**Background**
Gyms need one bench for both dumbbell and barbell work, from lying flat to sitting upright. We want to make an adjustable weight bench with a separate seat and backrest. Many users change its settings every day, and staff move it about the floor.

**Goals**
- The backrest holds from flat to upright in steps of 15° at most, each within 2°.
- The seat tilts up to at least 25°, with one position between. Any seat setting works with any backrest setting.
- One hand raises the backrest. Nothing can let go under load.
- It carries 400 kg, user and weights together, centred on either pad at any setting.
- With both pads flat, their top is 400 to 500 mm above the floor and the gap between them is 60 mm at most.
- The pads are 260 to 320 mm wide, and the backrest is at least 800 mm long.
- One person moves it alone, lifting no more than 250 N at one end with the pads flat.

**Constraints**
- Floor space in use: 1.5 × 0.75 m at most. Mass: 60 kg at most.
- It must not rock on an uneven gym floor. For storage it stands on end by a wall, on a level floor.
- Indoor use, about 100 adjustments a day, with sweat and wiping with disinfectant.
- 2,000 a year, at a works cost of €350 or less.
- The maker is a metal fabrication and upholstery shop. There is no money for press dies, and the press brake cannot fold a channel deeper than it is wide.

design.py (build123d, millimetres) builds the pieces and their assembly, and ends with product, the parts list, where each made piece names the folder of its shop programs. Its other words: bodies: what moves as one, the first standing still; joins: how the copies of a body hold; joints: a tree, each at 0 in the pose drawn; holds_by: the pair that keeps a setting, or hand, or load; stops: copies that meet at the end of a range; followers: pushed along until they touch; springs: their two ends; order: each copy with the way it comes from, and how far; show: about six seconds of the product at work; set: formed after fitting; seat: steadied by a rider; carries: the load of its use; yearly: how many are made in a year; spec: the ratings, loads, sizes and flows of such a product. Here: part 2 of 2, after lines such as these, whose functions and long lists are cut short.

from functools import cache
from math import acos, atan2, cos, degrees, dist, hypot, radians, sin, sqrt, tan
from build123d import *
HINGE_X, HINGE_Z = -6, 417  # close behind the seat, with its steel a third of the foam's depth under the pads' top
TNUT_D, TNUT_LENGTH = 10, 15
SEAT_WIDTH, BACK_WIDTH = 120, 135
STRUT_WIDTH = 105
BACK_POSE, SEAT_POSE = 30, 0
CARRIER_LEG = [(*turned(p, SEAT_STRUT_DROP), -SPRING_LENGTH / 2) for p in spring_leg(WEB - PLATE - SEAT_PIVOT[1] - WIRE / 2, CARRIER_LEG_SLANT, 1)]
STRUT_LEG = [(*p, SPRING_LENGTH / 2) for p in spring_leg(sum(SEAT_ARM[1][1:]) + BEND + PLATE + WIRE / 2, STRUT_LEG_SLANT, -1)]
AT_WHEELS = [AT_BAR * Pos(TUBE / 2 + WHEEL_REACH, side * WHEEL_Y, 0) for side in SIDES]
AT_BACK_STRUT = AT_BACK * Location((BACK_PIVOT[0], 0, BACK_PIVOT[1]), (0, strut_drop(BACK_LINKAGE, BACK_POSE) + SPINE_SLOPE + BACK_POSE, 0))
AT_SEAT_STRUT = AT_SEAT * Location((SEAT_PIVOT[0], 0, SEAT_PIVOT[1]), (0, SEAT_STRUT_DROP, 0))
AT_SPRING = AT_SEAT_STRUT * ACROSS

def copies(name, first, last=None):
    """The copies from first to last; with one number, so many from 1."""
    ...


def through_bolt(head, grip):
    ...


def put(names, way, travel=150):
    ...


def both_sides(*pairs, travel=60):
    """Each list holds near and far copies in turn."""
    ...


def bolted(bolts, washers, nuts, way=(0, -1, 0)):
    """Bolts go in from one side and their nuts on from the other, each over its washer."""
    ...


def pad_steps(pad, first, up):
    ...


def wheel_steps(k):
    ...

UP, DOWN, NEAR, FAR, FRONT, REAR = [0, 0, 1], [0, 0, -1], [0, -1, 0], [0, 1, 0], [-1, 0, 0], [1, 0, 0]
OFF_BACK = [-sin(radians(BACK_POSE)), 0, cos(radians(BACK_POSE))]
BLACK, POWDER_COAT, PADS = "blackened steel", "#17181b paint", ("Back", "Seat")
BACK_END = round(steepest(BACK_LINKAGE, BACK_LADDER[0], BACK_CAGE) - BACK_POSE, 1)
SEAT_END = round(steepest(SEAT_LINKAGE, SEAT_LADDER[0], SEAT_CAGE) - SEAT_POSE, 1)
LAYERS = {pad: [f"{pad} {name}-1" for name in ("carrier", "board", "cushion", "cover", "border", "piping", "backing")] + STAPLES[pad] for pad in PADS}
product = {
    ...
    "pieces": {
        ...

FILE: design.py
        "T-nut": {"bought": "pronged T-nut M8 x 15", "material": "steel", "finish": "zinc steel",
                  "threads": [{"male": False, "d": 8, "pitch": 1.25, "from": [0, 0, -TNUT_LENGTH], "to": [0, 0, 1.5]}]},
        "Rivet": {"bought": "blind rivet 4 x 8", "set": True, "material": "stainless steel 304", "finish": "stainless steel"},
        "Long pivot bolt": through_bolt("button head", BACK_WIDTH),
        "Short pivot bolt": through_bolt("button head", SEAT_WIDTH),

        "Pin bolt": through_bolt("hexagon", STRUT_WIDTH),
        **{name: {"bought": size, "finish": BLACK} for name, size in {
            "Frame bolt": "ISO4017 M10x110", "Axle bolt": "ISO4017 M10x60", "Handle screw": "ISO7380 M10x25",
            "Pad screw": "ISO7380 M8x25", "Bumper screw": "ISO7380 M5x12", "Locknut": "ISO7040 M10",
            "Washer": "ISO7089 M10", "Pad washer": "ISO7089 M8", "Bumper washer": "ISO7089 M5"}.items()},
    },
    "bodies": {
        "frame": ["Spine-1"],
        "backrest": [*LAYERS["Back"], "Stiffener-1", *copies("Long shaft", 2), *copies("T-nut", 4), *copies("Pad washer", 4), *copies("Pad screw", 4),
                     *copies("Long pivot bolt", 2), *copies("Washer", 19, 22), *copies("Locknut", 10, 11)],
        "seat": [*LAYERS["Seat"], "Short shaft-1", *copies("Ear bush", 2), *copies("T-nut", 5, 8), *copies("Pad washer", 5, 8), *copies("Pad screw", 5, 8),
                 "Short pivot bolt-1", *copies("Washer", 23, 24), "Locknut-12"],
        "back strut": ["Back strut-1", "Long sleeve-1", "Catch pin-1", *copies("Grip", 2), *copies("Bush", 3, 4), "Pin bolt-1", *copies("Washer", 25, 26), "Locknut-13"],
        "seat strut": ["Seat strut-1", "Seat spring-1", "Catch pin-2", *copies("Ear bush", 3, 4), "Pin bolt-2", *copies("Washer", 27, 28), "Locknut-14"],
        **{f"wheel {k}": [f"Wheel tyre-{k}", f"Wheel hub-{k}", *copies("Bearing outer ring", 2 * k - 1, 2 * k)] for k in (1, 2)},
    },
    "joins": [
        # MIG welds; the crush tubes' are ground flush, and the stiffener's are stitched
        *[[a, b, "weld"] for a, others in {
            "Spine-1": ["Leg-1", "Flange-1", *copies("Hinge cheek", 2), *copies("Crush tube", 3)],
            "Leg-1": ["Foot-1", *copies("Hinge cheek", 2), *copies("Crush tube", 4, 5)], "Short sleeve-1": copies("Hinge cheek", 2),
            "Crossbar-1": ["Post-1", *copies("Wheel ear", 4), *copies("Crush tube", 6, 7)], "Post-1": ["Post cap-1"],
            "Back strut-1": ["Long sleeve-1", *copies("Grip", 2)], "Back carrier-1": ["Stiffener-1"]}.items() for b in others],
        # TIG welds, made on a spacer block with gauge bars through the notches
        *[[f"{pad} cage-1", f"{pad} ladder-1", "weld"] for pad in PADS],
        *[[a, b, "press"] for a, others in {
            "Short sleeve-1": copies("Bush", 2), "Long sleeve-1": copies("Bush", 3, 4), "Seat carrier-1": copies("Ear bush", 2), "Seat strut-1": copies("Ear bush", 3, 4),
            "Crossbar-1": copies("Shoe", 2), "Wheel hub-1": copies("Bearing outer ring", 2), "Wheel hub-2": copies("Bearing outer ring", 3, 4),
            "Back board-1": copies("T-nut", 4), "Seat board-1": copies("T-nut", 5, 8)}.items() for b in others],
        *[[f"{pad} border-1", f"{pad} {name}-1", "sew"] for pad in PADS for name in ("cover", "piping")],
        *[[f"{pad} board-1", f"{pad} cushion-1", "glue"] for pad in PADS],
        ["Foot-1", "Sole-1", "glue"],
    ],
    "joints": [  # each pin bears on both cheeks of its ladder, of which holds_by, followers and stops name one
        {"name": "backrest", "type": "hinge", "on": "frame", "moves": "backrest", "at": [HINGE_X, 0, HINGE_Z], "axis": NEAR,
         "range": [-BACK_POSE, BACK_END], "holds_by": ["Catch pin-1", "Back ladder-1"]},
        {"name": "seat", "type": "hinge", "on": "frame", "moves": "seat", "at": [HINGE_X, 0, HINGE_Z], "axis": FAR,
         "range": [0, SEAT_END], "holds_by": ["Catch pin-2", "Seat ladder-1"]},
        {"name": "back strut", "type": "hinge", "on": "backrest", "moves": "back strut", "at": list(AT_BACK_STRUT.position), "axis": NEAR, "range": [-86, 52]},
        {"name": "seat strut", "type": "hinge", "on": "seat", "moves": "seat strut", "at": list(AT_SEAT_STRUT.position), "axis": FAR, "range": [-72, 0]},
        *[{"name": f"wheel {k}", "type": "hinge", "on": "frame", "moves": f"wheel {k}", "at": list(wheel.position), "axis": FAR} for k, wheel in enumerate(AT_WHEELS, 1)],
    ],
    "followers": [  # the back strut's weight and the seat strut's spring drop them from notch to notch, like escape wheels; a hand lifts them out
        {"joint": "back strut", "between": ["Catch pin-1", "Back ladder-1"], "toward": -1, "runs_on": 45},
        {"joint": "seat strut", "between": ["Catch pin-2", "Seat ladder-1"], "toward": -1, "runs_on": 20},
    ],
    "springs": [{"copy": "Seat spring-1", "from": ["seat", list((AT_SPRING * Pos(CARRIER_LEG[0])).position)],
                 "to": ["seat strut", list((AT_SPRING * Pos(STRUT_LEG[0])).position)]}],
    "stops": [
        {"joint": "backrest", "at": -BACK_POSE, "between": ["Back carrier-1", "Bumper-1"]},
        {"joint": "backrest", "at": BACK_END, "between": ["Catch pin-1", "Back cage-1"]},
        {"joint": "seat", "at": SEAT_END, "between": ["Catch pin-2", "Seat cage-1"]},
        {"joint": "seat", "at": 0, "between": ["Catch pin-2", "Seat ladder-1"]},
    ],

    "order": [
        put(["Spine-1"], UP), put(["Leg-1"], FRONT), put(["Foot-1"], DOWN), put(["Flange-1"], REAR), put(copies("Hinge cheek", 2), UP), put(["Short sleeve-1"], UP),
        put(copies("Crush tube", 5), NEAR, 90), *both_sides(copies("Bush", 2)),
        {"group": "rear base", "steps": [
            put(["Crossbar-1"], UP), put(copies("Crush tube", 6, 7), REAR, 90), put(["Post-1"], UP), put(["Post cap-1"], UP), put(copies("Wheel ear", 4), REAR),
            *both_sides(copies("Shoe", 2), travel=80), put(["Nameplate-1"], UP), put(copies("Rivet", 4), UP, 20),
            *[put(names, way, 40) for k, way in ((1, UP), (2, REAR))
              for names in ([f"Bumper-{k}"], copies("Bumper washer", 2 * k - 1, 2 * k), copies("Bumper screw", 2 * k - 1, 2 * k))],
            *wheel_steps(1), *wheel_steps(2), *both_sides(copies("Washer", 15, 16), copies("Axle bolt", 2), travel=70),
            put(["Locknut-8"], FAR, 30), put(["Locknut-9"], NEAR, 30)]},
        put(["@rear base"], REAR), *bolted(copies("Frame bolt", 6, 7), copies("Washer", 11, 14), copies("Locknut", 6, 7), FRONT),
        put(["Sole-1"], DOWN, 20), put(["Handle-1"], FRONT), *both_sides(copies("Washer", 17, 18), copies("Handle screw", 2)),
        *[{"group": f"{pad} ladder", "steps": [put([f"{pad} cage-1"], UP), put([f"{pad} ladder-1"], DOWN)]} for pad in PADS],
        put(["@Back ladder"], UP), put(["@Seat ladder"], [-1, 0, 1]), *bolted(copies("Frame bolt", 5), copies("Washer", 10), copies("Locknut", 5)),
        put(copies("Catch pin", 2), NEAR),
        {"group": "seat strut", "steps": [put(["Seat strut-1"], UP), *both_sides(copies("Ear bush", 3, 4)), put(["Seat spring-1"], FRONT), put(["Short shaft-1"], NEAR)]},
        put(["@seat strut"], FRONT),
        {"group": "back strut", "steps": [put(["Back strut-1"], UP), put(["Long sleeve-1"], NEAR), *both_sides(copies("Grip", 2), copies("Bush", 3, 4)), put(["Long shaft-2"], NEAR)]},
        put(["@back strut"], UP), *bolted(copies("Pin bolt", 2), copies("Washer", 25, 28), copies("Locknut", 13, 14)),
        {"group": "seat carrier", "steps": [put(["Seat carrier-1"], UP), *both_sides(copies("Ear bush", 2))]},
        put(["@seat carrier"], UP), put(["Long shaft-1"], NEAR),
        {"group": "back carrier", "steps": [put(["Back carrier-1"], UP), put(["Stiffener-1"], DOWN)]}, put(["@back carrier"], OFF_BACK),
        *bolted([*copies("Long pivot bolt", 2), "Short pivot bolt-1"], copies("Washer", 19, 24), copies("Locknut", 10, 12)),
        *pad_steps("Back", 1, OFF_BACK), *pad_steps("Seat", 5, UP),
    ],
    "show": [
        {"move": {"backrest": -30}, "seconds": 1.4}, {"move": {"backrest": 34}, "seconds": 2.6}, {"move": {"backrest": 31.2}, "seconds": 0.5},
        {"move": {"seat": 38}, "seconds": 1.4}, {"move": {"seat": 30.3}, "seconds": 0.5},
    ],
    "carries": [{"on": ["Back cover-1", "Seat cover-1"], "newtons": 4450}],
    "spec": {"size": [1314, 636, 913], "grams": 50000, "loads": [{"on": "Handle-1", "newtons": 250, "way": UP}]},
}
